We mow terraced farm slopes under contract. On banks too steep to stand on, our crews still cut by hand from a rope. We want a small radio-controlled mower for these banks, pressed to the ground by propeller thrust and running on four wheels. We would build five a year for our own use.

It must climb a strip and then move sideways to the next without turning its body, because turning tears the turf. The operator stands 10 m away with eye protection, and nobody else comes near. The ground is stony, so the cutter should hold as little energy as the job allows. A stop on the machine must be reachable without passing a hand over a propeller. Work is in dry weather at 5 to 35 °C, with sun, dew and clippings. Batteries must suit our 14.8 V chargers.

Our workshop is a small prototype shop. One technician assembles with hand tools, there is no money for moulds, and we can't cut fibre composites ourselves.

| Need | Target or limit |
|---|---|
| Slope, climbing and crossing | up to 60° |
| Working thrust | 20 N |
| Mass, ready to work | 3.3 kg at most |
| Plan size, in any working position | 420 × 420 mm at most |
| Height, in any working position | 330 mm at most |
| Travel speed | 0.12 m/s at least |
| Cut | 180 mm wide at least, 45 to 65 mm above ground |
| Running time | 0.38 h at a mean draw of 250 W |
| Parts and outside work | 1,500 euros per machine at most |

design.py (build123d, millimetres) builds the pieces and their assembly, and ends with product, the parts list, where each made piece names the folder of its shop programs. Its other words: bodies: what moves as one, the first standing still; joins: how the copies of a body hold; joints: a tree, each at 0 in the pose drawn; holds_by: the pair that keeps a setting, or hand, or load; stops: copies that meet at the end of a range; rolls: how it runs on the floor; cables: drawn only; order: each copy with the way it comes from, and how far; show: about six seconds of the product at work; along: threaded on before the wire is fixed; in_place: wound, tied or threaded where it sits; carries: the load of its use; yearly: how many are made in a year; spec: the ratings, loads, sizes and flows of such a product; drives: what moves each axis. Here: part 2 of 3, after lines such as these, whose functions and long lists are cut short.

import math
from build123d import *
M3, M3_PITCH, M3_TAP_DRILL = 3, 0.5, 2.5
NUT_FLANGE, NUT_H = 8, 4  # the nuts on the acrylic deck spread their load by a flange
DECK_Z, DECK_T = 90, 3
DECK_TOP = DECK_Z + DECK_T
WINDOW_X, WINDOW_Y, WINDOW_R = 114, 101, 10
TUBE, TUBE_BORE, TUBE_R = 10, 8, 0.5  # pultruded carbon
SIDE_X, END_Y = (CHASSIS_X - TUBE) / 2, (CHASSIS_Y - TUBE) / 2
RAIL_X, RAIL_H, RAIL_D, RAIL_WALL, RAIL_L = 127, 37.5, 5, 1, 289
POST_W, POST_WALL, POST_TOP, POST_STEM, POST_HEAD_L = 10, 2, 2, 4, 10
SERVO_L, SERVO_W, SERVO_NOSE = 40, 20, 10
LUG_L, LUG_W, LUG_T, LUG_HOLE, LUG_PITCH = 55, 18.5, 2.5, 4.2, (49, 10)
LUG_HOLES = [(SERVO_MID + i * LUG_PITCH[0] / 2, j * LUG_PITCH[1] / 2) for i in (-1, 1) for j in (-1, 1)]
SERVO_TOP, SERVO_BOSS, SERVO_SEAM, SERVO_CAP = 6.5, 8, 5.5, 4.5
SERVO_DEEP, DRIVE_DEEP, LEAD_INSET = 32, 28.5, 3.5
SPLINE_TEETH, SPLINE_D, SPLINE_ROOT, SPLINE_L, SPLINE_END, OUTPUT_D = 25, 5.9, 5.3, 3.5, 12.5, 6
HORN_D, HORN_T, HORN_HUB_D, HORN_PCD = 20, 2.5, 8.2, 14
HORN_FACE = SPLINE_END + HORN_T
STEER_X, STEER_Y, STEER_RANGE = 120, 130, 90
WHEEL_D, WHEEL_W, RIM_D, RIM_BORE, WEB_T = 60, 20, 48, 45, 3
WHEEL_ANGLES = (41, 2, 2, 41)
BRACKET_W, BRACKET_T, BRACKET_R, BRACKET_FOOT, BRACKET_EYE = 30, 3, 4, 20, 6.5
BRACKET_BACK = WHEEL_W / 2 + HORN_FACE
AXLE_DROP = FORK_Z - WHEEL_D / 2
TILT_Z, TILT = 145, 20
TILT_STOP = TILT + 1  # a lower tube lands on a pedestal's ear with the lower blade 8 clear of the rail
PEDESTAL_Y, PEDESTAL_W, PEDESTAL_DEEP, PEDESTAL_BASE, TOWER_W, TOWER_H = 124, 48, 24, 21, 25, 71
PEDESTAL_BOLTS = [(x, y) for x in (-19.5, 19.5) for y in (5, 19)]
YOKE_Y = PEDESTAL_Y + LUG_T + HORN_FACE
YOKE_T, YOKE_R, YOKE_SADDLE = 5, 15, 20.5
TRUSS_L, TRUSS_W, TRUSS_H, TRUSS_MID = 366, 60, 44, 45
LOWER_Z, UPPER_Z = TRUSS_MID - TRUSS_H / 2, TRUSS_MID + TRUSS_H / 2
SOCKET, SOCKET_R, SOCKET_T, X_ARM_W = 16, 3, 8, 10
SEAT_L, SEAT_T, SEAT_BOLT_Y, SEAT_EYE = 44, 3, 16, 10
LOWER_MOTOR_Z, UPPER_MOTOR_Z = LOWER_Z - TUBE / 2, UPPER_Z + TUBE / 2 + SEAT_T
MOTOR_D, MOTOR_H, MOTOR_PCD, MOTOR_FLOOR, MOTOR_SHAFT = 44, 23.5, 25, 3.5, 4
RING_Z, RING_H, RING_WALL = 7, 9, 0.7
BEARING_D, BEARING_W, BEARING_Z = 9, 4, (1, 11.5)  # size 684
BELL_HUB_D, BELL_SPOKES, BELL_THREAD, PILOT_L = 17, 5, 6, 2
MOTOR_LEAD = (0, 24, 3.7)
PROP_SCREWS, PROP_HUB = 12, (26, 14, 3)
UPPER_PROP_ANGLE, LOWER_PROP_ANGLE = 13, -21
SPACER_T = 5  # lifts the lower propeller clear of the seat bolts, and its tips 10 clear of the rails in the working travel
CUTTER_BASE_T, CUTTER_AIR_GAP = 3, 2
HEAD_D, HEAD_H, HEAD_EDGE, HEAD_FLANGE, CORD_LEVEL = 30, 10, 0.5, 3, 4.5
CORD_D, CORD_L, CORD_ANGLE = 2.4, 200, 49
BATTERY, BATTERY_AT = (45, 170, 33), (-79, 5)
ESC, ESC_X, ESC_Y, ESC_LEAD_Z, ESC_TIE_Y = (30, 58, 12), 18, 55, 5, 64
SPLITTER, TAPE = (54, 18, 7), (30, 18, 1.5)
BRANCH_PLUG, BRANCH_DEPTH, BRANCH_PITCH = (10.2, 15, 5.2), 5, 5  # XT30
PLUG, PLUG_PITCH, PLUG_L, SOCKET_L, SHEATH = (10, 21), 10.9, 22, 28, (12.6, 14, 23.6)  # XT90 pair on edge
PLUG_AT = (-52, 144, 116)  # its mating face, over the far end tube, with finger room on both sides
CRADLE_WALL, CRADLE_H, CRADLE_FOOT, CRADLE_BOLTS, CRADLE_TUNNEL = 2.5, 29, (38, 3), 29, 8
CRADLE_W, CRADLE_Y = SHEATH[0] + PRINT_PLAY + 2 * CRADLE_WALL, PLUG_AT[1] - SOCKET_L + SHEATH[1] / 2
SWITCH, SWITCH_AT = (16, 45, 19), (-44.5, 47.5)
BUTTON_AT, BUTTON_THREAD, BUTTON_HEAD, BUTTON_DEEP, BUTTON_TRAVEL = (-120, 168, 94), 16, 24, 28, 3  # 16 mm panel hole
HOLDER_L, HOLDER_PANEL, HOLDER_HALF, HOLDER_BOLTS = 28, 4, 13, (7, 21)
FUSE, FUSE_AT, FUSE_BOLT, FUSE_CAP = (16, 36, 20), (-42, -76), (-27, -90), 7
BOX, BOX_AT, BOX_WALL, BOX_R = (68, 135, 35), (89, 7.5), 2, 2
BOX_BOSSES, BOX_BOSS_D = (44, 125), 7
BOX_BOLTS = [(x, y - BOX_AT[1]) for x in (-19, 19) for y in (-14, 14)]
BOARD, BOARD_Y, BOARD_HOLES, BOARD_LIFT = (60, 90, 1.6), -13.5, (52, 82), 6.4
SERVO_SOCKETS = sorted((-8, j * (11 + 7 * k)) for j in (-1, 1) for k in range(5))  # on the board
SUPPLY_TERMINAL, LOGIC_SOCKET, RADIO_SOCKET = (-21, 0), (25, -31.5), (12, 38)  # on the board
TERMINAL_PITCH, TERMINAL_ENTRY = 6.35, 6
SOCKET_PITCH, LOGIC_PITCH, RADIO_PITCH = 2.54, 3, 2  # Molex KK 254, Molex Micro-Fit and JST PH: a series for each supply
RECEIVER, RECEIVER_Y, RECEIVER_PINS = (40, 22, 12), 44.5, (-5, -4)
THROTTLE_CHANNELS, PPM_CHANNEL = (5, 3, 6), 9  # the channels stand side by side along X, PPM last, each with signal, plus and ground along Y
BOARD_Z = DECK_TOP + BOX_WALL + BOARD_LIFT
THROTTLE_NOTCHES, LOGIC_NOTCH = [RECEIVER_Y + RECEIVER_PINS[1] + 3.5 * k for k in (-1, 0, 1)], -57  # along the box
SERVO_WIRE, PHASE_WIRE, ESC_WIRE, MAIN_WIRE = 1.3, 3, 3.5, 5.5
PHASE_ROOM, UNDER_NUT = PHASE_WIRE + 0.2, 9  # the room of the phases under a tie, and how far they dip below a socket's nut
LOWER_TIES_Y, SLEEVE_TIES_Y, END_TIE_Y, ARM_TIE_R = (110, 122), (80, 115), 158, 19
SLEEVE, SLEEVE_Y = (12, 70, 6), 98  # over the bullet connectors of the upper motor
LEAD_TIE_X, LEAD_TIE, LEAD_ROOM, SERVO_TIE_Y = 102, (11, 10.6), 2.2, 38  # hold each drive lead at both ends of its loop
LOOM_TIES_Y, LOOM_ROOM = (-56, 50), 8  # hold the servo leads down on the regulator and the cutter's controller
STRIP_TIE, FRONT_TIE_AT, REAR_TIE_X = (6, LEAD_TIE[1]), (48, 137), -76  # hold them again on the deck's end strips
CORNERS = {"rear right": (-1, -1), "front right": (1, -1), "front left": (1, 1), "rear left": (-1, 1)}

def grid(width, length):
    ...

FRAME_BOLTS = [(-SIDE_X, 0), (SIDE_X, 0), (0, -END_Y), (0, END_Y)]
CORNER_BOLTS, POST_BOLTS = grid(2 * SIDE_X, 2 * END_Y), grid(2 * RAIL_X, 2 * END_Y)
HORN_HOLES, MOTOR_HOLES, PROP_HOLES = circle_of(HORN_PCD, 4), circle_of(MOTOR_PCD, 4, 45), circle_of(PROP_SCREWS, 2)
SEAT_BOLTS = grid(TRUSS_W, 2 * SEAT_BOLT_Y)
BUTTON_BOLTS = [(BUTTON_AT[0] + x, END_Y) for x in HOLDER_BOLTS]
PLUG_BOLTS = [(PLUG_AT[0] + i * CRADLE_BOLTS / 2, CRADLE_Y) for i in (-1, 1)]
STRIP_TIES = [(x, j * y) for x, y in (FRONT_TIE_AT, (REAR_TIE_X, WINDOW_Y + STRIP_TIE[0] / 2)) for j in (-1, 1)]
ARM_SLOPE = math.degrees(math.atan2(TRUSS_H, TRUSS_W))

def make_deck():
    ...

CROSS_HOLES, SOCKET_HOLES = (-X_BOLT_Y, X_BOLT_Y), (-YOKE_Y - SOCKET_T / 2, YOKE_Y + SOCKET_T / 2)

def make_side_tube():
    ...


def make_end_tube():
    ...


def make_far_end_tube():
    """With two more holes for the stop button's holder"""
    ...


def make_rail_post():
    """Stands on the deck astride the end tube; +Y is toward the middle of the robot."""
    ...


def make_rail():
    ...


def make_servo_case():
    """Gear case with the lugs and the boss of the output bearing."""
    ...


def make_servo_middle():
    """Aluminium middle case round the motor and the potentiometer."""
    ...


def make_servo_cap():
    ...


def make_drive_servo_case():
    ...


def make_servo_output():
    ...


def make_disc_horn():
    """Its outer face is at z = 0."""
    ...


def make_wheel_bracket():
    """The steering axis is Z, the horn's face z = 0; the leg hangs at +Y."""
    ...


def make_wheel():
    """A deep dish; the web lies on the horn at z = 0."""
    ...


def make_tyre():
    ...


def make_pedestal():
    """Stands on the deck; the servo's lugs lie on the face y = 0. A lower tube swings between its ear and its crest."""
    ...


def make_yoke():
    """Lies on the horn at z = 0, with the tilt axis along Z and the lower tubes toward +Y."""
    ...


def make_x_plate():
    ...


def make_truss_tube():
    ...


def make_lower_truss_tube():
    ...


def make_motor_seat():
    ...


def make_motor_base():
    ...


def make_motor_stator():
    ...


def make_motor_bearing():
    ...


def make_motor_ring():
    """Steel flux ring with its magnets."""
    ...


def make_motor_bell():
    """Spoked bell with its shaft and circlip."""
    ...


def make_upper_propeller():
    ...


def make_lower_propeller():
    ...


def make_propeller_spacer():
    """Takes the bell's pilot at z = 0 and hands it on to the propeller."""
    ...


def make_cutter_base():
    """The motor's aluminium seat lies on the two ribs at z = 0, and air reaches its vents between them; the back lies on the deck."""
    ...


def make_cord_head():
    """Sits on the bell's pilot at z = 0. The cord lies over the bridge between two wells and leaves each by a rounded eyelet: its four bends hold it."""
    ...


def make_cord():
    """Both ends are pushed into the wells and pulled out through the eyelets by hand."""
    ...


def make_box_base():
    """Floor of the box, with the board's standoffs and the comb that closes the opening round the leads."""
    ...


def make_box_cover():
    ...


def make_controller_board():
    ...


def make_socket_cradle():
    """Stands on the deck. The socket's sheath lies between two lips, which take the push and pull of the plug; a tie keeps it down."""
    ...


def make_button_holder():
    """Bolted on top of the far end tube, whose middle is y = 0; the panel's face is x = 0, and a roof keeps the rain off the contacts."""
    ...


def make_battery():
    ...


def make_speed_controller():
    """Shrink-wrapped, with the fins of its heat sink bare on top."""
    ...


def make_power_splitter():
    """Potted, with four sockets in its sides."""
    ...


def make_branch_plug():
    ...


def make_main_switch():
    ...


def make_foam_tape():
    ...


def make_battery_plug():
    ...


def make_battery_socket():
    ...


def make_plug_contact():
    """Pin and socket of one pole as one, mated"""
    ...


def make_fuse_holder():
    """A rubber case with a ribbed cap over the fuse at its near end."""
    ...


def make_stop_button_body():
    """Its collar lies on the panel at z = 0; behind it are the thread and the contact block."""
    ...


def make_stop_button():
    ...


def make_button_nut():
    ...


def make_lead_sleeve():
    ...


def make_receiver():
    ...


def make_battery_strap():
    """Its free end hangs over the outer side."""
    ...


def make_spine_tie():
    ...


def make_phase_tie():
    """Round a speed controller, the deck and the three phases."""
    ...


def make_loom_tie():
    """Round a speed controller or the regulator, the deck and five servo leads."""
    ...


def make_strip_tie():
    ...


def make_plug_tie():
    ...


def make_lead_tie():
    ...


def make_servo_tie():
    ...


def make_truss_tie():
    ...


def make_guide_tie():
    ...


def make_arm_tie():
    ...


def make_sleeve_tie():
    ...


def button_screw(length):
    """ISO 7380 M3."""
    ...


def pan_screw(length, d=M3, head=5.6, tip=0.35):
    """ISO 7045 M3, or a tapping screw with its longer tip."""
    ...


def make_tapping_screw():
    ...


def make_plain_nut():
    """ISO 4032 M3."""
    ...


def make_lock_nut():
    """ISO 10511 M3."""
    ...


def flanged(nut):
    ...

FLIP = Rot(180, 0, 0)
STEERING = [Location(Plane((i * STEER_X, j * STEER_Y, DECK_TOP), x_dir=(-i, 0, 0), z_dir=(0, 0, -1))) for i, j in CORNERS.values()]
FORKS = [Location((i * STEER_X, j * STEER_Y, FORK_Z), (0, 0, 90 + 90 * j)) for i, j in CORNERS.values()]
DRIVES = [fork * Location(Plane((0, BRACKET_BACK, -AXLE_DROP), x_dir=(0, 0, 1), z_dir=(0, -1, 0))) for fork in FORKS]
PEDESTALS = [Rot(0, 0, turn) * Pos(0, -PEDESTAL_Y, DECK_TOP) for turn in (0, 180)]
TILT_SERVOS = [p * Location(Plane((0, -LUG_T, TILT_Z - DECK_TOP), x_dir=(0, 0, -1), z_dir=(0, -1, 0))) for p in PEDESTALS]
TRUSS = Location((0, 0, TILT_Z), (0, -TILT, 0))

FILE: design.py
TRUSS_ENDS = [TRUSS * Rot(0, 0, turn) * Rot(90, 0, 0) for turn in (0, 180)]  # Z outward along the tilt axis, Y up the truss
STEERING_HORNS = [servo * Location((0, 0, HORN_FACE), (0, 0, 45)) for servo in STEERING]
WHEELS = [servo * Location((0, 0, HORN_FACE), (0, 0, -angle)) for servo, angle in zip(DRIVES, WHEEL_ANGLES)]
YOKES = [end * Pos(0, 0, YOKE_Y) for end in TRUSS_ENDS]
X_PLATES = [end * Pos(0, TRUSS_MID, TRUSS_L / 2 - SOCKET_T) for end in TRUSS_ENDS]
CUTTER = Pos(0, 0, DECK_Z - CUTTER_BASE_T)
MOTORS = [TRUSS * Location((0, 0, LOWER_MOTOR_Z), (0, 0, 180)), TRUSS * Pos(0, 0, UPPER_MOTOR_Z), CUTTER * Location((0, 0, -SEAT_T), (0, 180, 0))]
ROTORS = [motor * Rot(0, 0, angle) for motor, angle in zip(MOTORS, (LOWER_PROP_ANGLE, UPPER_PROP_ANGLE, CORD_ANGLE))]
HUBS = [rotor * Pos(0, 0, MOTOR_H) for rotor in ROTORS]
BOX_PLACE = Pos(*BOX_AT, DECK_TOP)
BOARD_PLACE = Pos(BOX_AT[0], BOX_AT[1] + BOARD_Y, BOARD_Z)
RECEIVER_PLACE = BOX_PLACE * Pos(0, RECEIVER_Y, BOX_WALL + TAPE[2])
DECK = Pos(0, 0, DECK_TOP)
PLUG_PLACE, BUTTON_PLACE = Pos(PLUG_AT), Location(BUTTON_AT, (0, -90, 0))
CONTROLLERS = [(-ESC_X, -ESC_Y), (-ESC_X, ESC_Y), (ESC_X, ESC_Y)]  # lower propeller, upper propeller, cutter


def at(places, points, z=0):
    return [place * Pos(x, y, z) for place in places for x, y in points]


def beyond(heads, grip):
    """The places of the nuts on bolts that pass through grip."""
    return [head * Pos(0, 0, -grip) * FLIP for head in heads]


FRAME_HEADS, CORNER_HEADS, POST_HEADS = at([DECK], FRAME_BOLTS, TUBE), at([DECK], CORNER_BOLTS, TUBE), at([DECK], POST_BOLTS, TUBE + POST_TOP)
LUG_HEADS = [place * FLIP for place in at(STEERING, LUG_HOLES, -LUG_T)] + at([DECK], [FUSE_BOLT], LUG_T)
PEDESTAL_HEADS = at(PEDESTALS, PEDESTAL_BOLTS, PEDESTAL_BASE)
YOKE_HEADS = [place * FLIP for place in at(YOKES, HORN_HOLES[::2], -HORN_T)]
CROSS_HEADS = [plate * Location((i * (TRUSS_W - SOCKET) / 2, j * TRUSS_H / 2, SOCKET_T / 2), (0, -90 * i, 0))
               for plate in X_PLATES for i, j in CORNERS.values()]
SEAT_HEADS = at([TRUSS], SEAT_BOLTS, LOWER_Z + TUBE / 2) + [place * FLIP for place in at([TRUSS], SEAT_BOLTS, UPPER_Z - TUBE / 2)]
SOCKET_HEADS = at([TRUSS], grid(TRUSS_W, 2 * SOCKET_HOLES[1]), LOWER_Z + SOCKET / 2)
CUTTER_HEADS, BOX_HEADS = [place * FLIP for place in at([CUTTER], SEAT_BOLTS, -SEAT_T)], at([BOX_PLACE], BOX_BOLTS, BOX_WALL)
CRADLE_HEADS, HOLDER_HEADS = at([DECK], PLUG_BOLTS, CRADLE_FOOT[1]), at([DECK], BUTTON_BOLTS, TUBE + HOLDER_PANEL)


def round_left_tube(y, z, width=TUBE):
    """The place of a tie about a left truss tube and what lies on it, with its middle at the height z and its head outward."""
    return TRUSS * Location(((width - TRUSS_W) / 2, y, z), (0, -90, 0))


def round_left_arm(side):
    """The same on the upper or lower left arm of the far X plate."""
    arm = TRUSS * Location((0, (TRUSS_L - SOCKET_T + PHASE_ROOM + 0.2) / 2, TRUSS_MID), (0, side * ARM_SLOPE, 0))
    return arm * Location((-ARM_TIE_R, 0, -X_ARM_W / 2), (0, 0, -90))


if __name__ == "__main__":
    side_tube, rail_post, rail = make_side_tube(), make_rail_post(), make_rail()
    servo_case, servo_middle, cap, output = make_servo_case(), make_servo_middle(), make_servo_cap(), make_servo_output()
    drive_case, horn, bracket, wheel, tyre = make_drive_servo_case(), make_disc_horn(), make_wheel_bracket(), make_wheel(), make_tyre()
    pedestal, yoke, x_plate, truss_tube = make_pedestal(), make_yoke(), make_x_plate(), make_truss_tube()
    seat, base, stator, bearing = make_motor_seat(), make_motor_base(), make_motor_stator(), make_motor_bearing()
    ring, bell, controller, tape = make_motor_ring(), make_motor_bell(), make_speed_controller(), make_foam_tape()
    spine_tie, phase_tie, truss_tie, sleeve_tie, arm_tie = make_spine_tie(), make_phase_tie(), make_truss_tie(), make_sleeve_tie(), make_arm_tie()
    nut, deck_nut, corner_nut = make_lock_nut(), flanged(make_lock_nut()), flanged(make_plain_nut())
    lower_tube, branch_plug = make_lower_truss_tube(), make_branch_plug()
    button = {length: button_screw(length) for length in (6, 8, 12, 14, 16, 18, 20, 22)}
    pan = {length: pan_screw(length) for length in (6, 10, 12, 30)}
    tapping, lead_tie, servo_tie = make_tapping_screw(), make_lead_tie(), make_servo_tie()
    loom_tie, strip_tie = make_loom_tie(), make_strip_tie()
    contact, under_horn = make_plug_contact(), Pos(0, 0, -HORN_FACE)

    assembly = Compound(children=[
        Pos(0, 0, DECK_Z) * make_deck(),  # Deck-1
        *[Rot(0, 0, turn) * Pos(-SIDE_X, 0, DECK_TOP + TUBE / 2) * side_tube for turn in (0, 180)],  # Side tube
        Location((0, -END_Y, DECK_TOP + TUBE / 2), (0, 0, -90)) * make_end_tube(),  # End tube-1
        Location((0, END_Y, DECK_TOP + TUBE / 2), (0, 0, -90)) * make_far_end_tube(),  # Far end tube-1
        *[Location((x, y, DECK_TOP), (0, 0, 180 * (y > 0))) * rail_post for x, y in POST_BOLTS],  # Rail post
        *[Pos(i * RAIL_X, 0, DECK_TOP + RAIL_H) * rail for i in (-1, 1)],  # Rail
        *[place * button[18] for place in FRAME_HEADS],  # Frame bolt
        *[place * deck_nut for place in beyond(FRAME_HEADS, TUBE + DECK_T)],  # Frame nut
        *[place * button[16] for place in CORNER_HEADS],  # Corner bolt
        *[place * corner_nut for place in beyond(CORNER_HEADS, TUBE + DECK_T)],  # Corner nut
        *[place * button[20] for place in POST_HEADS],  # Post bolt
        *[place * deck_nut for place in beyond(POST_HEADS, POST_TOP + TUBE + DECK_T)],  # Post nut

        *[place * servo_case for place in STEERING + TILT_SERVOS],  # Servo case
        *[place * servo_middle for place in STEERING + TILT_SERVOS],  # Servo middle case
        *[place * cap for place in STEERING + TILT_SERVOS],  # Servo cap
        *[place * under_horn * output for place in STEERING_HORNS + YOKES],  # Servo output
        *[place * pan[10] for place in LUG_HEADS],  # Lug bolt
        *[place * deck_nut for place in beyond(LUG_HEADS, LUG_T + DECK_T)],  # Lug nut
        *[place * horn for place in STEERING_HORNS + YOKES + WHEELS],  # Disc horn
        *[place * pan[6] for place in STEERING_HORNS + YOKES],  # Horn screw
        *[place * bracket for place in FORKS],  # Wheel bracket
        *[place * pan[6] for place in at(STEERING_HORNS, HORN_HOLES, BRACKET_T)],  # Bracket screw
        *[place * drive_case for place in DRIVES],  # Drive servo case
        *[place * under_horn * output for place in WHEELS],  # Drive servo output
        *[place * FLIP * pan[6] for place in at(DRIVES, LUG_HOLES, -LUG_T)],  # Drive servo screw
        *[place * wheel for place in WHEELS],  # Wheel
        *[place * tyre for place in WHEELS],  # Tyre
        *[place * button[6] for place in at(WHEELS, HORN_HOLES, WEB_T)],  # Wheel screw
        *[place * Pos(0, 0, WEB_T) * pan[10] for place in WHEELS],  # Axle screw
        *[Location((x, y, DECK_Z - LEAD_ROOM), (0, 0, 90)) * lead_tie for x, y in grid(2 * LEAD_TIE_X, 2 * WINDOW_Y + LEAD_TIE[0])],  # Lead cable tie
        *[fork * Pos(0, SERVO_TIE_Y, -AXLE_DROP - SERVO_NOSE) * servo_tie for fork in FORKS],  # Servo cable tie

        *[place * pedestal for place in PEDESTALS],  # Pedestal
        *[place * pan[30] for place in PEDESTAL_HEADS],  # Pedestal bolt
        *[place * deck_nut for place in beyond(PEDESTAL_HEADS, PEDESTAL_BASE + DECK_T)],  # Pedestal nut
        *[place * tapping for place in at(TILT_SERVOS, LUG_HOLES)],  # Tilt servo screw
        *[place * yoke for place in YOKES],  # Yoke
        *[place * pan[12] for place in YOKE_HEADS],  # Yoke bolt
        *[place * nut for place in beyond(YOKE_HEADS, HORN_T + YOKE_T)],  # Yoke nut
        *[TRUSS * Pos(i * TRUSS_W / 2, 0, LOWER_Z) * lower_tube for i in (-1, 1)],  # Lower truss tube
        *[TRUSS * Pos(i * TRUSS_W / 2, 0, UPPER_Z) * truss_tube for i in (-1, 1)],  # Truss tube
        *[place * button[22] for place in SOCKET_HEADS],  # Socket bolt
        *[place * nut for place in beyond(SOCKET_HEADS, SOCKET)],  # Socket nut
        *[place * x_plate for place in X_PLATES],  # X plate
        *[place * button[22] for place in CROSS_HEADS],  # Cross bolt
        *[place * nut for place in beyond(CROSS_HEADS, SOCKET)],  # Cross nut
        *[motor * Pos(0, 0, -SEAT_T) * seat for motor in MOTORS],  # Motor seat
        *[place * button[18] for place in SEAT_HEADS],  # Seat bolt
        *[place * nut for place in beyond(SEAT_HEADS, TUBE + SEAT_T)],  # Seat nut
        *[round_left_tube(y, LOWER_Z - PHASE_ROOM / 2) * truss_tie for y in LOWER_TIES_Y],  # Truss cable tie
        round_left_tube(END_TIE_Y, LOWER_Z - (UNDER_NUT + PHASE_ROOM) / 2) * make_guide_tie(),  # Guide cable tie-1
        *[round_left_arm(side) * arm_tie for side in (-1, 1)],  # Arm cable tie
        round_left_tube(END_TIE_Y, UPPER_Z + PHASE_ROOM / 2) * truss_tie,  # Upper cable tie-1
        TRUSS * Pos(-TRUSS_W / 2, SLEEVE_Y, UPPER_Z + TUBE / 2) * make_lead_sleeve(),  # Lead sleeve-1
        *[round_left_tube(y, UPPER_Z + SLEEVE[2] / 2, SLEEVE[0]) * sleeve_tie for y in SLEEVE_TIES_Y],  # Sleeve cable tie

        *[place * base for place in MOTORS],  # Motor base
        *[place * stator for place in MOTORS],  # Motor stator
        *[place * Pos(0, 0, z) * bearing for place in MOTORS for z in BEARING_Z],  # Motor bearing
        *[place * ring for place in ROTORS],  # Motor rotor ring
        *[place * bell for place in ROTORS],  # Motor bell
        *[place * FLIP * button[6] for place in at(MOTORS, MOTOR_HOLES, -SEAT_T)],  # Motor screw
        HUBS[0] * make_propeller_spacer(),  # Propeller spacer-1
        HUBS[0] * Pos(0, 0, SPACER_T) * make_lower_propeller(),  # Lower propeller-1
        *[place * button[12] for place in at(HUBS[:1], PROP_HOLES, SPACER_T + PROP_HUB[2])],  # Long hub screw
        HUBS[1] * make_upper_propeller(),  # Upper propeller-1
        *[place * button[8] for place in at(HUBS[1:], PROP_HOLES, PROP_HUB[2])],  # Hub screw

        CUTTER * make_cutter_base(),  # Cutter base-1
        *[place * button[14] for place in CUTTER_HEADS],  # Cutter bolt
        *[place * deck_nut for place in beyond(CUTTER_HEADS, SEAT_T + CUTTER_BASE_T + DECK_T)],  # Cutter nut
        HUBS[2] * make_cord_head(),  # Cord head-1
        HUBS[2] * Pos(0, 0, CORD_LEVEL) * make_cord(),  # Cutting cord-1

        Pos(*BATTERY_AT, DECK_TOP) * make_battery(),  # Battery-1
        Pos(*BATTERY_AT, DECK_Z) * make_battery_strap(),  # Battery strap-1
        PLUG_PLACE * make_battery_plug(),  # Battery plug-1
        PLUG_PLACE * Rot(0, 0, 180) * make_battery_socket(),  # Battery socket-1
        *[PLUG_PLACE * Pos(0, 0, j * PLUG_PITCH / 2) * contact for j in (-1, 1)],  # Plug contact
        DECK * Pos(PLUG_AT[0], CRADLE_Y) * make_socket_cradle(),  # Socket cradle-1
        *[place * pan[12] for place in CRADLE_HEADS],  # Cradle bolt
        *[place * deck_nut for place in beyond(CRADLE_HEADS, CRADLE_FOOT[1] + DECK_T)],  # Cradle nut
        DECK * Pos(PLUG_AT[0], CRADLE_Y, CRADLE_TUNNEL) * make_plug_tie(),  # Plug cable tie-1
        DECK * Pos(BUTTON_AT[0], END_Y) * make_button_holder(),  # Button holder-1
        *[place * button[22] for place in HOLDER_HEADS],  # Holder bolt
        *[place * deck_nut for place in beyond(HOLDER_HEADS, HOLDER_PANEL + TUBE + DECK_T)],  # Holder nut
        BUTTON_PLACE * make_stop_button_body(),  # Stop button body-1
        BUTTON_PLACE * make_stop_button(),  # Stop button-1
        BUTTON_PLACE * Pos(0, 0, -HOLDER_PANEL) * FLIP * make_button_nut(),  # Button nut-1
        Pos(*FUSE_AT, DECK_TOP) * make_fuse_holder(),  # Fuse holder-1
        *[place * tape for place in (DECK, RECEIVER_PLACE * Pos(0, 0, -TAPE[2]), DECK * Location(SWITCH_AT, 90))],  # Foam tape
        DECK * Pos(*SWITCH_AT, TAPE[2]) * make_main_switch(),  # Main switch-1
        DECK * Pos(0, 0, TAPE[2]) * make_power_splitter(),  # Power splitter-1
        *[place * branch_plug for place in at([DECK], grid(2 * ESC_X, SPLITTER[1] - 2 * BRANCH_DEPTH + BRANCH_PLUG[1]), ESC_LEAD_Z)],  # Branch plug
        *[place * controller for place in at([DECK], CONTROLLERS)],  # Speed controller
        DECK * Pos(ESC_X, -ESC_Y) * controller,  # Regulator-1
        *[Pos(i * ESC_X, -i * ESC_TIE_Y, DECK_Z) * spine_tie for i in (-1, 1)],  # Spine cable tie
        *[Pos(i * ESC_X, i * ESC_TIE_Y, DECK_Z - PHASE_ROOM * (i > 0)) * phase_tie for i in (-1, 1)],  # Phase cable tie
        *[Pos(ESC_X, y, DECK_Z) * loom_tie for y in LOOM_TIES_Y],  # Loom cable tie
        *[Location((x, y, DECK_Z + STRIP_TIE[1]), (180, 0, 90)) * strip_tie for x, y in STRIP_TIES],  # Strip cable tie

        BOX_PLACE * make_box_base(),  # Box base-1
        *[place * pan[10] for place in BOX_HEADS],  # Box bolt
        *[place * deck_nut for place in beyond(BOX_HEADS, BOX_WALL + DECK_T)],  # Box nut
        BOARD_PLACE * make_controller_board(),  # Controller board-1
        *[place * tapping for place in at([BOARD_PLACE], grid(*BOARD_HOLES), BOARD[2])],  # Board screw
        RECEIVER_PLACE * make_receiver(),  # Receiver-1
        BOX_PLACE * make_box_cover(),  # Box cover-1
        *[place * FLIP * tapping for place in at([BOX_PLACE], grid(*BOX_BOSSES))],  # Cover screw
    ])


# ---------------------------------------------------------------- wiring

def on_frame(x, y, z, across=None):
    return "frame", Vector(x, y, z), across and Vector(across)


def on_truss(x, y, z, across=None):
    return "truss", (TRUSS * Pos(x, y, z)).position, across and (Rot(0, -TILT, 0) * Pos(across)).position


def wires(d, colours, path, pitch=None):
    """Wires side by side along a path of corners, which are rounded; a corner may give a new direction across them.

    From one body to the next they hang free."""
    pitch = pitch or d
    middle, across, stations = (len(colours) - 1) / 2, path[0][2], []
    legs = [(b[1] - a[1]).normalized() for a, b in zip(path, path[1:])]
    for (body, point, twist), before, after in zip(path, legs[:1] + legs, legs + legs[-1:]):
        hanging = stations and body != stations[-1][0]
        if twist:
            way = after if hanging else before
            across = (twist - way * twist.dot(way)).normalized() * math.copysign(1, twist.dot(across))
        angle = before.get_angle(after)
        if angle < 0.1:
            stations.append((body, point, before, across))
            continue
        pivot = before.cross(after).normalized()
        back = (BEND * d + middle * pitch * across.cross(pivot).length) * math.tan(math.radians(angle) / 2)
        if not hanging:
            stations.append((body, point - before * back, before, across))
            across = across.rotate(Axis((0, 0, 0), pivot), angle)
        stations.append((body, point + after * back, after, across))
    return [{"d": d, "finish": f"{colour} plastic",
             "through": [[body, list(point + side * (k - middle) * pitch), list(way)] for body, point, way, side in stations]}
            for k, colour in enumerate(colours)]


ALONG_X, ALONG_Y, ALONG_Z = (1, 0, 0), (0, 1, 0), (0, 0, 1)
RED, ORANGE, BROWN = "#c8281e", "#f08a24", "#4a2a1a"
SERVO_LEAD, SIGNAL_LEAD, PHASES, SUPPLY = (ORANGE, RED, BROWN), ("white", RED, "black"), (RED, "black", RED), (RED, "black")
BEND = 3.1  # bend radius in diameters
PAD_Z, LOOM_Z, SIGNAL_Z, LANE_Z, UNDER_Z, LOW_Z = BOARD_Z + BOARD[2], 121.5, 112, 109, 102.5, 96.5
LOGIC_Z = LOOM_Z + 3  # the Micro-Fit plug stands higher than the others
ESC_NEAR, ESC_FAR, ESC_Z = ESC_Y - ESC[1] / 2, ESC_Y + ESC[1] / 2, DECK_TOP + ESC_LEAD_Z
GATE_X = BOX_AT[0] - BOX[0] / 2


def on_board(point):
    return list((BOARD_PLACE * Pos(point)).position)[:2]


def on_receiver(channel):
    x = RECEIVER_PINS[0] + (channel - (1 + PPM_CHANNEL) / 2) * SOCKET_PITCH
    return list((RECEIVER_PLACE * Pos(x, RECEIVER_PINS[1], RECEIVER[2] - 3)).position)


def lane(number):
    return 23 - 2 * number


def servo_lead(j, number, path):
    """From a socket of the board, out of the box and along the spine, over the controllers, toward the end j, then on along path."""
    x, y = on_board(SERVO_SOCKETS[number if j < 0 else -1 - number])
    start = [on_frame(x, y, PAD_Z, (-1, 0, 0)), on_frame(x, y, LOOM_Z), on_frame(GATE_X - 3, y, LOOM_Z),
             on_frame(lane(number), y + 4 * j, LANE_Z + 2, ALONG_Z)]
    return wires(SERVO_WIRE, SERVO_LEAD, start + path)


def to_corner(i, j, number):
    """Along the end strip of the deck: at the front round the outer side of the pedestal, at the rear past its inner side."""
    path = [on_frame(lane(number), j * ESC_FAR, LANE_Z, ALONG_Z)]
    if i > 0:
        x, y = lane(number) + 6, 136 + 2 * number
        return path + [on_frame(x, j * 97, LANE_Z - 4, ALONG_Z), on_frame(x, j * 114, LOW_Z, ALONG_Z), on_frame(x, j * y, LOW_Z),
                       on_frame(66 + 3 * number, j * y, LOW_Z), on_frame(76 + 3 * number, j * (107 + 3 * number), LOW_Z)]
    y = 103.4 - 1.7 * number
    return path + [on_frame(lane(number), j * y, LANE_Z - 5, ALONG_Z), on_frame(-32 + number, j * y, LOW_Z + 2, ALONG_Z),
                   on_frame(-50 + number, j * (y + 8), LOW_Z + 2)]


def steering_lead(i, j):
    number = 1 if i > 0 else 3
    x, z = STEER_X + SERVO_NOSE, DECK_TOP + SERVO_DEEP - LEAD_INSET
    path = to_corner(i, j, number)
    path += [on_frame(i * (x - 6), path[-1][1].Y, LOW_Z + 2, ALONG_Z), on_frame(i * (x + 7), j * (STEER_Y - 16), LANE_Z),
             on_frame(i * (x + 7), j * STEER_Y, LANE_Z, ALONG_Z), on_frame(i * (x + 7), j * STEER_Y, z), on_frame(i * x, j * STEER_Y, z)]
    return servo_lead(j, number, path)


def drive_lead(corner):
    """Down through the deck's window and tied under the deck, in a short loop outboard to the fork's tie, and over the servo's back to its foot.

    The loop is 79 long: the full steering turn takes 70, and the way to the cord and back would take 96."""
    i, j = CORNERS[corner]
    number, back, foot = 0 if i > 0 else 4, BRACKET_BACK + DRIVE_DEEP, WHEEL_D / 2 - SERVO_NOSE

    def on_fork(x, y, z, across=None):
        return f"{corner} fork", Vector(i * (STEER_X - x), j * (STEER_Y - y), z), across and Vector(across)

    top, under, y = foot + SERVO_L + 1.5, DECK_Z - 1.5, WINDOW_Y + LEAD_TIE[0] / 2
    path = to_corner(i, j, number)
    path += [on_frame(i * 84, path[-1][1].Y, LOW_Z + 2, ALONG_Z), on_frame(i * 84, j * 94, LOW_Z + 3.5), on_frame(i * 84, j * 94, under),
             on_frame(i * 92, j * y, under, (1, -i * j, 0)), on_frame(i * 137, j * y, under), on_frame(i * 139, j * 99, 76),
             on_fork(0, SERVO_TIE_Y - 6, 72, ALONG_X), on_fork(0, SERVO_TIE_Y - 6, top), on_fork(0, back + 1.8, top),
             on_fork(0, back + 5, foot - 5), on_fork(0, back - LEAD_INSET, foot - 5), on_fork(0, back - LEAD_INSET, foot)]
    return servo_lead(j, number, path)

def tilt_lead(j):
    y, top = PEDESTAL_Y + LUG_T - SERVO_DEEP + LEAD_INSET, TILT_Z + SERVO_NOSE
    return servo_lead(j, 2, [on_frame(lane(2), j * 62, LANE_Z, ALONG_Z), on_frame(lane(2), j * 74, LOOM_Z), on_frame(0, j * (y - 12), 134),
                             on_frame(0, j * (y - 12), top + 6, ALONG_X), on_frame(0, j * y, top + 6), on_frame(0, j * y, top)])


def motor_leads():
    """Each set of phases is tied so closely that no free stretch is long enough to reach a blade or the cord.

    The upper ones run under the left lower tube, up the outside of the far X plate and back on top of the upper tube."""
    _, reach, lift = MOTOR_LEAD
    left, end, turn, radius = -TRUSS_W / 2, (TRUSS_L + PHASE_ROOM) / 2 + 0.2, ESC_FAR + BEND * PHASE_WIRE + 0.1, BEND * PHASE_WIRE + 0.1
    under, over, sleeve = LOWER_Z - (TUBE + PHASE_ROOM) / 2, UPPER_Z + (TUBE + PHASE_ROOM) / 2, UPPER_Z + (TUBE + SLEEVE[2]) / 2
    low, high, below = LOWER_MOTOR_Z + lift, UPPER_MOTOR_Z + lift, DECK_Z - CUTTER_BASE_T - SEAT_T - lift
    on_top, beneath = DECK_TOP + ESC[2] + PHASE_ROOM / 2, DECK_Z - PHASE_ROOM / 2
    lower = [on_frame(-ESC_X, -turn, ESC_Z), on_frame(-ESC_X, -turn, ESC_Z + 2 * radius), on_frame(-ESC_X, -80.5, ESC_Z + 2 * radius),
             on_frame(-ESC_X, -69, on_top), on_frame(-ESC_X, -52, on_top), on_frame(-14, -50, 126),
             on_truss(0, -42, 2, ALONG_X), on_truss(0, -38, low), on_truss(0, -reach, low)]
    upper = [on_frame(-ESC_X, turn, ESC_Z), on_frame(-ESC_X, turn, 116), on_frame(-22, 78, 128),
             on_truss(left, 76, under - 12, ALONG_X), on_truss(left, 76, under), on_truss(left, 128, under), on_truss(left, 140, under - UNDER_NUT),
             on_truss(left, end, under - UNDER_NUT), on_truss(left, end, LOWER_Z), on_truss(0, end, TRUSS_MID), on_truss(left, end, UPPER_Z),
             on_truss(left, end, over + UNDER_NUT), on_truss(left, 171.5, over + UNDER_NUT), on_truss(left, 162.5, over), on_truss(left, 148, over),
             on_truss(left, 138, sleeve), on_truss(left, 55, sleeve), on_truss(0, 42, high, (1, 2, 0)), on_truss(0, reach, high)]
    cutter = [on_frame(ESC_X, turn, ESC_Z), on_frame(ESC_X, turn, ESC_Z - 2 * radius), on_frame(ESC_X, 80.5, ESC_Z - 2 * radius),
              on_frame(ESC_X, 69, beneath), on_frame(ESC_X, 55, beneath), on_frame(0, 33, below, (1, -1, 0)), on_frame(0, reach, below)]
    return [wire for (x, y), path in zip(CONTROLLERS, (lower, upper, cutter))
            for wire in wires(PHASE_WIRE, PHASES, [on_frame(x, math.copysign(ESC_FAR, y), ESC_Z, ALONG_X), *path])]


def throttle_lead(number):
    """From the inner end of a speed controller, under the servo leads and through the comb, to its own channel of the receiver."""
    x, y = CONTROLLERS[number]
    row, rise, notch = 11 + 4.2 * number, GATE_X - 6 - 4.2 * number, BOX_AT[1] + THROTTLE_NOTCHES[number]
    px, py, pz = on_receiver(THROTTLE_CHANNELS[number])
    path = [on_frame(x, math.copysign(ESC_NEAR, y), UNDER_Z, ALONG_X)]
    path += [on_frame(x, row, UNDER_Z)] if y > 0 else [on_frame(x, -18, UNDER_Z), on_frame(0, -18, UNDER_Z), on_frame(0, row, UNDER_Z)]
    path += [on_frame(32 - 2 * number, row, UNDER_Z), on_frame(rise, row + 12, SIGNAL_Z), on_frame(rise, notch, SIGNAL_Z, ALONG_X),
             on_frame(rise, notch, LOOM_Z), on_frame(GATE_X + 5, notch, LOOM_Z), on_frame(px, notch, LOOM_Z, (0, 2, 1)),
             on_frame(px, py, pz + 3, ALONG_Y), on_frame(px, py, pz)]
    return wires(SERVO_WIRE, SIGNAL_LEAD if y > 0 else SIGNAL_LEAD[::-1], path)  # the near controller faces the other way


def supply_leads():
    """Battery, plug, main switch, fuse and splitter; then the four branches, and the regulator's lead to the board."""
    (x, y, z), (gap, middle) = PLUG_AT, SWITCH_AT
    side, loop, plus, down = x - 2 * BEND * MAIN_WIRE - 0.4, y + PLUG_L + 22, ESC_Z + PLUG_PITCH, (0, 0, -1)
    inlet, outlet, fuse, hub = middle + SWITCH[1] / 2, middle - SWITCH[1] / 2, FUSE_AT[1] + (FUSE[1] - 1) / 2, -SPLITTER[0] / 2
    leads = wires(MAIN_WIRE, SUPPLY, [on_frame(side, BATTERY_AT[1] + BATTERY[1] / 2, z, down), on_frame(side, loop, z), on_frame(x, loop, z),
                                      on_frame(x, y + PLUG_L, z)], PLUG_PITCH)
    leads += wires(MAIN_WIRE, SUPPLY, [on_frame(x, y - SOCKET_L, z, down), on_frame(x, y - SOCKET_L - 9, z),
                                       on_frame(gap, inlet + 9, (ESC_Z + plus) / 2), on_frame(gap, inlet, (ESC_Z + plus) / 2)], PLUG_PITCH)
    leads += wires(MAIN_WIRE, [RED], [on_frame(gap, outlet, plus, ALONG_X), on_frame(gap, fuse, plus)])
    for colour, start, pole in zip(SUPPLY, (fuse, outlet), (-SPLITTER[1] / 4, SPLITTER[1] / 4)):
        leads += wires(MAIN_WIRE, [colour], [on_frame(gap, start, ESC_Z, ALONG_X), on_frame(gap, pole, ESC_Z), on_frame(hub, pole, ESC_Z)])
    for i, j in CORNERS.values():
        plug = SPLITTER[1] / 2 - BRANCH_DEPTH + BRANCH_PLUG[1]
        leads += wires(ESC_WIRE, SUPPLY, [on_frame(i * ESC_X, j * plug, ESC_Z, (-i, 0, 0)), on_frame(i * ESC_X, j * ESC_NEAR, ESC_Z)], BRANCH_PITCH)
    (x, y), entry = on_board(SUPPLY_TERMINAL), PAD_Z + TERMINAL_ENTRY
    return leads + wires(ESC_WIRE, (ORANGE, "black"), [on_frame(ESC_X, -ESC_NEAR, UNDER_Z + 0.5, ALONG_X), on_frame(ESC_X, -13, UNDER_Z + 0.5),
                                                       on_frame(GATE_X - 6, y, entry), on_frame(x - 4, y, entry, ALONG_Y)], TERMINAL_PITCH)


def signal_leads():
    """The board's own feed from the splitter, the receiver's lead, and the stop button's pair to the main switch."""
    (x, y), notch, rise = on_board(LOGIC_SOCKET), BOX_AT[1] + LOGIC_NOTCH, GATE_X - 6
    leads = wires(SERVO_WIRE, SUPPLY, [on_frame(SPLITTER[0] / 2, 3, ESC_Z, ALONG_Y), on_frame(33, 3, ESC_Z), on_frame(rise, 3, SIGNAL_Z + 2),
                                       on_frame(rise, notch, SIGNAL_Z, ALONG_X), on_frame(rise, notch, LOOM_Z), on_frame(x - 10, notch, LOOM_Z),
                                       on_frame(x, y, LOGIC_Z), on_frame(x, y, PAD_Z, ALONG_Y)])
    (x, y), (px, py, pz) = on_board(RADIO_SOCKET), on_receiver(PPM_CHANNEL)
    leads += wires(SERVO_WIRE, SIGNAL_LEAD, [on_frame(x, y, PAD_Z, ALONG_X), on_frame(x, y, LOOM_Z), on_frame(px, py, LOOM_Z),
                                             on_frame(px, py, pz, ALONG_Y)])
    (x, y, z), over = BUTTON_AT, DECK_TOP + TUBE + 1
    return leads + wires(SERVO_WIRE, SUPPLY, [on_frame(x + BUTTON_DEEP, y, z, ALONG_Y), on_frame(-86, y, z), on_frame(-86, END_Y + 10, over),
                                              on_frame(-86, 106, over, ALONG_X), on_frame(SWITCH_AT[0] - 7.5, 92, over - 1),
                                              on_frame(SWITCH_AT[0] - 5.5, SWITCH_AT[1] + SWITCH[1] / 2, over - 1, ALONG_Z)])


# ---------------------------------------------------------------- product

def copies(name, first, last=None):
    return [f"{name}-{k}" for k in range(first, (last or first) + 1)]


def share(name, number, each):
    """The copies of a piece that belong to the unit of that number."""
    return copies(name, each * (number - 1) + 1, each * number)


def put(names, way=None, travel=None):
    return {"put": names, "from": list(way), "travel": travel} if way else {"put": names}


def tied(names):
    return {"put": names, "in_place": "tied"}


def servo_shell(n):
    return [f"Servo case-{n}", f"Servo middle case-{n}", f"Servo cap-{n}"]


def motor_fixed(n):
    return [f"Motor base-{n}", f"Motor stator-{n}", *share("Motor bearing", n, 2)]


def motor_turning(n):
    return [f"Motor rotor ring-{n}", f"Motor bell-{n}"]


def motor_group(name, n, mount, way):
    return {"group": name, "steps": [put([mount]), put(motor_fixed(n) + motor_turning(n), way, 30), put(share("Motor screw", n, 4), -way, 12)]}


def corner_steps(n, j):
    out = Vector(0, j, 0)
    wheel = [put([f"Disc horn-{n + 6}"]), put([f"Wheel-{n}"], out, 25), put(share("Wheel screw", n, 4), out, 25), put([f"Tyre-{n}"], out, 25)]
    return [put([f"Disc horn-{n}"], DOWN, 10), put([f"Horn screw-{n}"], DOWN, 12),
            put([f"Wheel bracket-{n}"], DOWN, 12), put(share("Bracket screw", n, 4), DOWN, 12),
            put([f"Drive servo case-{n}", f"Drive servo output-{n}"], -out, 20), put(share("Drive servo screw", n, 4), -out, 12),
            {"group": f"wheel {n}", "steps": wheel}, put([f"@wheel {n}"], out, 30), put([f"Axle screw-{n}"], out, 30)]


def tilt_steps(n, j):
    out = Vector(0, j, 0)
    yoke = [put([f"Disc horn-{n + 4}"]), put(share("Yoke bolt", n, 2), -out, 15), put([f"Yoke-{n}"], out, 15), put(share("Yoke nut", n, 2), out, 10)]
    return [put(servo_shell(n + 4) + [f"Servo output-{n + 4}"], out, 40), put(share("Tilt servo screw", n, 4), out, 15),
            {"group": f"yoke {n}", "steps": yoke}, put([f"@yoke {n}"], out, 15), put([f"Horn screw-{n + 4}"], out, 15)]


def cross_steps(first, last):
    steps = []
    for k in range(first, last + 1):
        head = Plane(CROSS_HEADS[k - 1])
        outward = [0, math.copysign(20, head.origin.Y), 0]
        steps += [{"put": [f"Cross bolt-{k}"], "path": [list(head.z_dir * 28), outward]}, put([f"Cross nut-{k}"], -head.z_dir, 10)]
    return steps


def spin(turns):
    return {name: hand * 360 * turns for name, hand in zip(ROTOR_NAMES, (-1, 1, 1))}


def steer(angle):
    """Each wheel swings outward, from the climbing to the traversing direction."""
    return {f"{corner} steering": -i * j * angle for corner, (i, j) in CORNERS.items()}


def made(folder, material, finish):
    return {"folder": folder, "material": material, "finish": finish}


def printed(folder):
    return made(folder, "PETG", "black plastic")


def bought(name, material, finish, grams, **more):
    return {"bought": name, "material": material, "finish": finish, "grams": grams, **more}


def carbon(section, grams):
    """Pultruded stock, which comes sawn and drilled from its seller, since the shop's machines take no carbon."""
    return bought(f"pultruded carbon tube {section}", "carbon fibre", "#1e1e20 plastic", grams)


def tapped(points, z, depth):
    return [{"male": False, "d": M3, "pitch": M3_PITCH, "from": [x, y, z], "to": [x, y, z - depth]} for x, y in points]


UP, DOWN, NEAR, RIGHT = Vector(0, 0, 1), Vector(0, 0, -1), Vector(0, -1, 0), Vector(1, 0, 0)
AIRFLOW, ACROSS = (Rot(0, -TILT, 0) * Pos(UP)).position, (Rot(0, -TILT, 0) * Pos(1, 0, 0)).position
SERVO = "digital servo FT5325M, 25 kg cm, 7.4 V, 180 degrees, metal gears, potentiometer"
DRIVE_SERVO = "continuous rotation servo, 15 kg cm, 7.4 V, metal gears"
MOTOR = "brushless outrunner motor 4006, 620 KV, 14.8 V, 220 W"
SERVO_RATING = {"rated": 0.8, "peak": 2.45, "speed": 460}
DRIVE_RATING = {"rated": 0.5, "peak": 1.47, "speed": 305}
MOTOR_RATING = {"rated": 0.2, "peak": 0.35, "speed": 52800}
CONNECTOR = "XT90 connector pair 90 A"
STOP_BUTTON = "emergency stop button 16 mm, IP65, latching, twist to release, one normally closed contact"
BLACK = "#1e1e20 paint"
NUMBERED = list(enumerate(CORNERS.items(), 1))
ROTOR_NAMES = ("lower propeller", "upper propeller", "cutter")
# Screws that end in a metal thread or a plain nut have a nylon locking patch, since liquid thread lock would craze the deck.
# Bolts through the deck and the tubes take 0.2 N m, which is 8 MPa under a nut's flange. The standard names leave the patch out
STANDARD = {
    "ISO7380 M3x6": ("Motor screw", "Wheel screw"), "ISO7380 M3x8": ("Hub screw",), "ISO7380 M3x12": ("Long hub screw",),
    "ISO7380 M3x16": ("Corner bolt",), "ISO7380 M3x18": ("Frame bolt", "Seat bolt"), "ISO7380 M3x14": ("Cutter bolt",),
    "ISO7380 M3x20": ("Post bolt",), "ISO7380 M3x22": ("Cross bolt", "Socket bolt", "Holder bolt"),
    "ISO7045 M3x6": ("Horn screw", "Bracket screw", "Drive servo screw"), "ISO7045 M3x10": ("Lug bolt", "Box bolt", "Axle screw"),
    "ISO7045 M3x12": ("Yoke bolt", "Cradle bolt"), "ISO7045 M3x30": ("Pedestal bolt",),
    "TAPPING 2.9x9.5": ("Tilt servo screw", "Board screw", "Cover screw"), "ISO10511 M3": ("Yoke nut", "Socket nut", "Cross nut", "Seat nut"),
}
DECK_NUTS = ("Frame nut", "Post nut", "Lug nut", "Pedestal nut", "Cutter nut", "Box nut", "Cradle nut", "Holder nut")
SCREW_FINISH = {"Wheel screw": {"finish": "brass"}, "Horn screw": {"finish": "blackened steel"},
                **{name: {"finish": "zinc steel"} for name in ("Frame bolt", "Corner bolt", "Post bolt", "Holder bolt", "Seat bolt", "Cross bolt", "Cutter bolt")}}
TRUSS_TIES = [*copies("Truss cable tie", 1, 2), "Guide cable tie-1", *copies("Arm cable tie", 1, 2), "Upper cable tie-1", *copies("Sleeve cable tie", 1, 2)]
LOOM_TIES = copies("Loom cable tie", 1, 2) + copies("Strip cable tie", 1, 4)

product = {
    "name": "Propeller-stabilised slope mowing robot with four steered wheels",
    "yearly": 5,
    "pieces": {
        "Deck": made("deck", "acrylic", "black plastic"),
        "Side tube": carbon("10 x 10, bore 8, 305 long", 22.5),
        **{name: carbon("10 x 10, bore 8, 269.5 long", 20.5) for name in ("End tube", "Far end tube")},
        **{name: carbon("10 x 10, bore 8, 366 long", 28) for name in ("Truss tube", "Lower truss tube")},
        "Rail": carbon("5 x 3, 289 long", 5.6),
        "Socket cradle": printed("socket_cradle"),
        "Button holder": printed("button_holder"),
        "Rail post": printed("rail_post"),
        "Wheel": printed("wheel"),
        "Pedestal": printed("pedestal"),
        "Yoke": printed("yoke"),
        "X plate": printed("x_plate"),
        "Cutter base": printed("cutter_base"),
        "Box base": printed("box_base"),
        "Box cover": printed("box_cover"),
        "Wheel bracket": made("wheel_bracket", "aluminium 5052-H32", "aluminium"),
        "Motor seat": made("motor_seat", "aluminium 5052-H32", BLACK),
        "Cord head": made("cord_head", "aluminium 6061-T6", "aluminium"),
        "Propeller spacer": made("propeller_spacer", "aluminium 6061-T6", "black anodised aluminium"),
        "Controller board": made("controller_board", "FR4", "green"),
        "Servo case": bought(SERVO, "PA6-GF30", "black plastic", 22),
        "Servo middle case": bought(SERVO, "aluminium", "#1478b4 paint", 36),
        "Servo cap": bought(SERVO, "PA6-GF30", "black plastic", 7),
        "Servo output": bought(SERVO, "steel", "steel", 2.2, threads=tapped([(0, 0)], SPLINE_END, 7)),
        "Drive servo case": bought(DRIVE_SERVO, "PA6-GF30", "black plastic", 54),
        "Drive servo output": bought(DRIVE_SERVO, "steel", "steel", 2.2, threads=tapped([(0, 0)], SPLINE_END, 7)),
        "Disc horn": bought("servo disc horn, 25T spline, 20 mm", "aluminium", "aluminium", 2.2, threads=tapped(HORN_HOLES, 0, HORN_T)),
        "Tyre": bought("model tyre 60 x 20, bore 48", "rubber", "#262626 rubber", 21),
        "Motor base": bought(MOTOR, "aluminium", BLACK, 14, threads=tapped(MOTOR_HOLES, MOTOR_FLOOR, MOTOR_FLOOR)),
        "Motor stator": bought(MOTOR, "steel", "copper", 42),
        "Motor bearing": bought(MOTOR, "steel", "steel", 1),
        "Motor rotor ring": bought(MOTOR, "steel", "stainless steel", 13),
        "Motor bell": bought(MOTOR, "aluminium", BLACK, 10, threads=tapped(PROP_HOLES, MOTOR_H, BELL_THREAD)),
        "Lower propeller": bought("carbon propeller 13 x 5.5, right-hand", "carbon fibre", "#2b2b2d plastic", 15),
        "Upper propeller": bought("carbon propeller 13 x 5.5, left-hand", "carbon fibre", "#2b2b2d plastic", 15),
        "Cutting cord": bought("nylon trimmer line 2.4", "PA6", "#f0641e plastic", 1.1, flexible=True),
        # A model pack with no protection board: the fuses, the speed controllers' cut-off and the buzzer guard it
        "Battery": bought("lithium polymer battery 4S 14.8 V 6.5 Ah", "PVC", "#2a302c plastic", 620),
        "Battery strap": bought("hook-and-loop strap 25 mm", "fabric", "black fabric", 6),
        "Battery plug": bought(CONNECTOR, "PA6", "black plastic", 3),
        "Battery socket": bought(CONNECTOR, "PA6", "black plastic", 4),
        "Plug contact": bought(CONNECTOR, "brass", "brass", 4),
        "Stop button body": bought(STOP_BUTTON, "PA6", "black plastic", 8,
                                   threads=[{"male": True, "d": BUTTON_THREAD, "pitch": 1, "from": [0, 0, 0], "to": [0, 0, -9]}]),
        "Stop button": bought(STOP_BUTTON, "PC", "#c8281e plastic", 4),
        "Button nut": bought("panel nut M16 x 1", "PA6", "black plastic", 0.5,
                             threads=[{"male": False, "d": BUTTON_THREAD, "pitch": 1, "from": [0, 0, 0], "to": [0, 0, NUT_H]}]),
        "Main switch": bought("solid-state anti-spark main switch 4S 120 A, potted, for an outside contact", "PVC", "#22242c plastic", 28),
        "Fuse holder": bought("sealed inline fuse holder with 80 A cartridge fuse", "PVC", "black plastic", 24),
        "Power splitter": bought("power distribution hub 4S 120 A, potted, with four XT30 sockets and a 1 A fused tap", "PA6", "#202428 plastic", 20),
        "Branch plug": bought("XT30 plug 30 A", "PA6", "black plastic", 1.2),
        "Speed controller": bought("brushless speed controller ESC 60 A 4S, sealed, with current limit", "PVC", "#22242c plastic", 55),
        "Regulator": bought("DC-DC converter (UBEC) 7.4 V 30 A, 40 A peak, 4S input, sealed", "PVC", "#22242c plastic", 60),
        "Lead sleeve": bought("heat-shrink sleeve 12 x 70", "PVC", "black plastic", 1.5),
        "Receiver": bought("radio receiver 2.4 GHz, 8 channels and PPM, with failsafe", "ABS", "black plastic", 14),
        "Foam tape": bought("double-sided foam tape 1.5", "foam", "grey foam", 0.2),
        **{f"{name} cable tie": bought("cable tie 3.5 x 200", "PA6", "black plastic", 0.7, flexible=True) for name in ("Spine", "Phase", "Loom", "Servo", "Plug")},
        **{f"{name} cable tie": bought("cable tie 3.5 x 100", "PA6", "black plastic", 0.3, flexible=True)
           for name in ("Truss", "Guide", "Arm", "Upper", "Sleeve", "Lead", "Strip")},
        **{name: bought("flange lock nut M3, DIN 6926", "steel", "zinc steel", 0.65, threads=tapped([(0, 0)], 2.4, 2.4)) for name in DECK_NUTS},
        "Corner nut": bought("flange nut M3, low, smooth face", "steel", "zinc steel", 0.5, threads=tapped([(0, 0)], 2.4, 2.4)),
        **{name: {"bought": size, **SCREW_FINISH.get(name, {})} for size, names in STANDARD.items() for name in names},
    },
    "bodies": {
        "frame": ["Deck-1"],
        **{f"{corner} fork": [f"Servo output-{n}", f"Disc horn-{n}", f"Horn screw-{n}", f"Wheel bracket-{n}", f"Drive servo case-{n}",
                              f"Servo cable tie-{n}", *share("Bracket screw", n, 4), *share("Drive servo screw", n, 4)] for n, (corner, _) in NUMBERED},
        **{f"{corner} wheel": [f"Drive servo output-{n}", f"Disc horn-{n + 6}", f"Wheel-{n}", f"Tyre-{n}", f"Axle screw-{n}", *share("Wheel screw", n, 4)]
           for n, (corner, _) in NUMBERED},
        "truss": [*copies("Servo output", 5, 6), *copies("Disc horn", 5, 6), *copies("Horn screw", 5, 6), *motor_fixed(1), *motor_fixed(2), *TRUSS_TIES,
                  *[copy for name, count in (("Yoke", 2), ("Yoke bolt", 4), ("Yoke nut", 4), ("Lower truss tube", 2), ("Truss tube", 2), ("X plate", 2),
                                             ("Socket bolt", 4), ("Socket nut", 4), ("Cross bolt", 8), ("Cross nut", 8), ("Motor seat", 2),
                                             ("Seat bolt", 8), ("Seat nut", 8), ("Motor screw", 8), ("Lead sleeve", 1)) for copy in copies(name, 1, count)]],
        "lower propeller": [*motor_turning(1), "Propeller spacer-1", "Lower propeller-1", *copies("Long hub screw", 1, 2)],
        "upper propeller": [*motor_turning(2), "Upper propeller-1", *share("Hub screw", 1, 2)],
        "cutter": [*motor_turning(3), "Cord head-1", "Cutting cord-1", *share("Hub screw", 2, 2)],
        "stop button": ["Stop button-1"],
    },
    "joins": [
        *[[f"Tyre-{n}", f"Wheel-{n}", "glue"] for n in range(1, 5)],
        *[[f"Rail-{1 + (i > 0)}", f"Rail post-{n}", "glue"] for n, (_, (i, j)) in NUMBERED],
        # The tape holds by its own adhesive
        ["Foam tape-1", "Deck-1", "glue"], ["Power splitter-1", "Foam tape-1", "glue"],
        ["Foam tape-2", "Box base-1", "glue"], ["Receiver-1", "Foam tape-2", "glue"],
        ["Foam tape-3", "Deck-1", "glue"], ["Main switch-1", "Foam tape-3", "glue"],
        *[[plug, "Power splitter-1", "press"] for plug in copies("Branch plug", 1, 4)],
        ["Cutting cord-1", "Cord head-1", "linked"],
        # The strap closes by hook and loop, and opens by hand
        ["Battery strap-1", "Battery-1", "tie"], ["Battery strap-1", "Deck-1", "tie"],
        ["Plug cable tie-1", "Battery socket-1", "tie"], ["Plug cable tie-1", "Socket cradle-1", "tie"],
        *[[tie, held, "tie"] for tie, unit in zip(copies("Spine cable tie", 1, 2) + copies("Phase cable tie", 1, 2),
                                                  ("Speed controller-2", "Regulator-1", "Speed controller-1", "Speed controller-3"))
          for held in (unit, "Deck-1")],
        *[[tie, held, "tie"] for tie, held in zip(TRUSS_TIES, ["Lower truss tube-1"] * 3 + ["X plate-2"] * 2 + ["Truss tube-1"] * 3)],
        *[[tie, "Lead sleeve-1", "tie"] for tie in copies("Sleeve cable tie", 1, 2)],
        *[[f"Lead cable tie-{n}", "Deck-1", "tie"] for n in range(1, 5)],
        *[[tie, "Deck-1", "tie"] for tie in LOOM_TIES],
        *[[f"Servo cable tie-{n}", f"Drive servo case-{n}", "tie"] for n in range(1, 5)],
    ],
    "joints": [
        *[{"name": f"{corner} steering", "type": "hinge", "on": "frame", "moves": f"{corner} fork",
           "at": [i * STEER_X, j * STEER_Y, DECK_Z], "axis": [0, 0, 1], "range": [-STEER_RANGE, STEER_RANGE]} for corner, (i, j) in CORNERS.items()],
        *[{"name": f"{corner} wheel", "type": "hinge", "on": f"{corner} fork", "moves": f"{corner} wheel",
           "at": [i * STEER_X, j * (STEER_Y - BRACKET_BACK + SERVO_TOP), WHEEL_D / 2], "axis": [0, 1, 0]} for corner, (i, j) in CORNERS.items()],
        {"name": "tilt", "type": "hinge", "on": "frame", "moves": "truss", "at": [0, 0, TILT_Z], "axis": [0, 1, 0], "range": [TILT - TILT_STOP, TILT + TILT_STOP]},
        {"name": "stop button", "type": "slide", "on": "frame", "moves": "stop button", "at": list(BUTTON_AT), "axis": [1, 0, 0],
         "range": [0, BUTTON_TRAVEL], "holds_by": ["Stop button-1", "Stop button body-1"]},
        # Propellers and cord run without guards
        *[{"name": name, "type": "hinge", "on": on, "moves": name, "at": list((motor * Pos(0, 0, RING_Z)).position), "axis": list(axis)}
          for name, on, motor, axis in zip(ROTOR_NAMES, ("truss", "truss", "frame"), MOTORS, (AIRFLOW, AIRFLOW, UP))],
    ],
    "stops": [{"joint": "tilt", "at": TILT + side * TILT_STOP, "between": [f"Lower truss tube-{n}", f"Pedestal-{n}"]} for n, side in ((1, -1), (2, 1))],
    "drives": [
        *[{"joint": f"{corner} steering", "by": [f"Servo case-{n}", f"Servo output-{n}"], **SERVO_RATING} for n, (corner, _) in NUMBERED],
        *[{"joint": f"{corner} wheel", "by": [f"Drive servo case-{n}", f"Drive servo output-{n}"], **DRIVE_RATING} for n, (corner, _) in NUMBERED],
        # Two servos drive the tilt, one at each end and trimmed to each other; only one is rated here
        {"joint": "tilt", "by": ["Servo case-5", "Servo output-5"], **SERVO_RATING},
        *[{"joint": name, "by": [f"Motor stator-{n}", f"Motor rotor ring-{n}"], **MOTOR_RATING} for n, name in enumerate(ROTOR_NAMES, 1)],
    ],
    # With the wheels steered by 90 degrees it also rolls along Y
    "rolls": {"along": [1, 0, 0], "wheels": [[f"{corner} wheel", f"Tyre-{n}"] for n, (corner, _) in NUMBERED]},
    # 14.8 V, 17 A at medium thrust, about 40 A mowing at 20 N, 86 A with every drive at its peak:
    #   battery > XT90 plug (90 A, at the far end of the deck) > main switch (120 A) > 80 A fuse > splitter, 10 AWG;
    #   splitter > XT30 plugs > three 60 A speed controllers (23 A each) and the regulator (17 A), 14 AWG.
    # Stop button > control input of the main switch, 22 AWG. Pressed, or with a broken lead, it cuts every drive; it is also the on switch.
    #   It stands at the far left corner, 210 from the middle and outside both propeller discs. The battery is plugged with it pressed.
    # From afar, the transmitter's stop switch sets all three throttles to zero and halts the wheels; so does the receiver's failsafe.
    # Three phases, 16 AWG: speed controller 1 > lower propeller, 2 > upper propeller, 3 > cutter. Each controller holds its motor
    #   to 23 A, and after two seconds to 15 A, and cuts off at 3.2 V a cell. Their throttle leads come straight from the receiver.
    # 7.4 V, 30 A: regulator > terminal J1 (32 A, 4 mm2) of the controller board, 14 AWG > a resettable 3 A fuse each > sockets J2 to J11 >
    #   four steering, four drive and two tilt servos, 3 A peak each, 22 AWG. Each position servo closes its own loop on its potentiometer.
    # 14.8 V, 1 A fuse: the splitter's tap > J13, 22 AWG > the battery divider for the low-voltage buzzer, and the board's own converter.
    # 5 V, 0.5 A: that converter > Nano, and > J12 > receiver, which answers in PPM. A dip of the servo rail doesn't reach them.
    # Each supply has a plug of its own series, so no lead goes on another voltage: KK 254 at J2 to J11, JST PH at J12 (24 AWG), Micro-Fit at J13.
    # There are no brakes. The keyed plugs at the board and the receiver, and the 3.5 mm bullets of the phases, are not drawn
    "cables": [
        *[wire for corner, (i, j) in CORNERS.items() for wire in steering_lead(i, j) + drive_lead(corner)],
        *tilt_lead(-1), *tilt_lead(1), *motor_leads(), *[wire for number in range(3) for wire in throttle_lead(number)],
        *supply_leads(), *signal_leads(),
    ],
    "order": [
        put(["Deck-1"]),
        *[put(servo_shell(n) + [f"Servo output-{n}"], UP, 20) for n in range(1, 5)],
        put(["Fuse holder-1"], UP, 10), put(copies("Lug bolt", 1, 17), UP, 35), put(copies("Lug nut", 1, 17), DOWN, 10),
        put(copies("Side tube", 1, 2), UP, 40), put(["End tube-1", "Far end tube-1"], UP, 40),
        put(copies("Frame bolt", 1, 4) + copies("Corner bolt", 1, 4), UP, 20), put(copies("Frame nut", 1, 4) + copies("Corner nut", 1, 4), DOWN, 10),
        put(copies("Rail post", 1, 4) + ["Button holder-1"], UP, 40), put(copies("Post bolt", 1, 4) + copies("Holder bolt", 1, 2), UP, 35),
        put(copies("Post nut", 1, 4) + copies("Holder nut", 1, 2), DOWN, 10),
        put(["Stop button body-1", "Stop button-1"], -RIGHT, 45), put(["Button nut-1"], RIGHT, 30),
        put(["Socket cradle-1"], UP, 20), put(copies("Cradle bolt", 1, 2), UP, 35), put(copies("Cradle nut", 1, 2), DOWN, 10),
        put(copies("Rail", 1, 2), NEAR, 300),
        put(copies("Pedestal", 1, 2), UP, 20), put(copies("Pedestal bolt", 1, 8), UP, 55), put(copies("Pedestal nut", 1, 8), DOWN, 10),
        motor_group("cutter", 3, "Motor seat-3", DOWN), put(["Cutter base-1"], DOWN, 10), put(["@cutter"], DOWN, 20),
        put(copies("Cutter bolt", 1, 4), DOWN, 25), put(copies("Cutter nut", 1, 4), UP, 10),
        put(["Box base-1"], UP, 40), put(copies("Box bolt", 1, 4), UP, 15), put(copies("Box nut", 1, 4), DOWN, 10),
        put(["Controller board-1"], UP, 30), put(copies("Board screw", 1, 4), UP, 15),
        put(copies("Foam tape", 1, 3), UP, 20), put(["Receiver-1", "Main switch-1", "Power splitter-1"], UP, 20),
        put(copies("Branch plug", 1, 2), NEAR, 8), put(copies("Branch plug", 3, 4), -NEAR, 8),
        put(copies("Speed controller", 1, 3) + ["Regulator-1"], UP, 25),
        put(["Battery socket-1", "Battery plug-1", *copies("Plug contact", 1, 2)], UP, 25),
        tied(copies("Spine cable tie", 1, 2) + copies("Phase cable tie", 1, 2) + ["Plug cable tie-1"]),
        *[step for n, (_, (i, j)) in NUMBERED for step in corner_steps(n, j)],
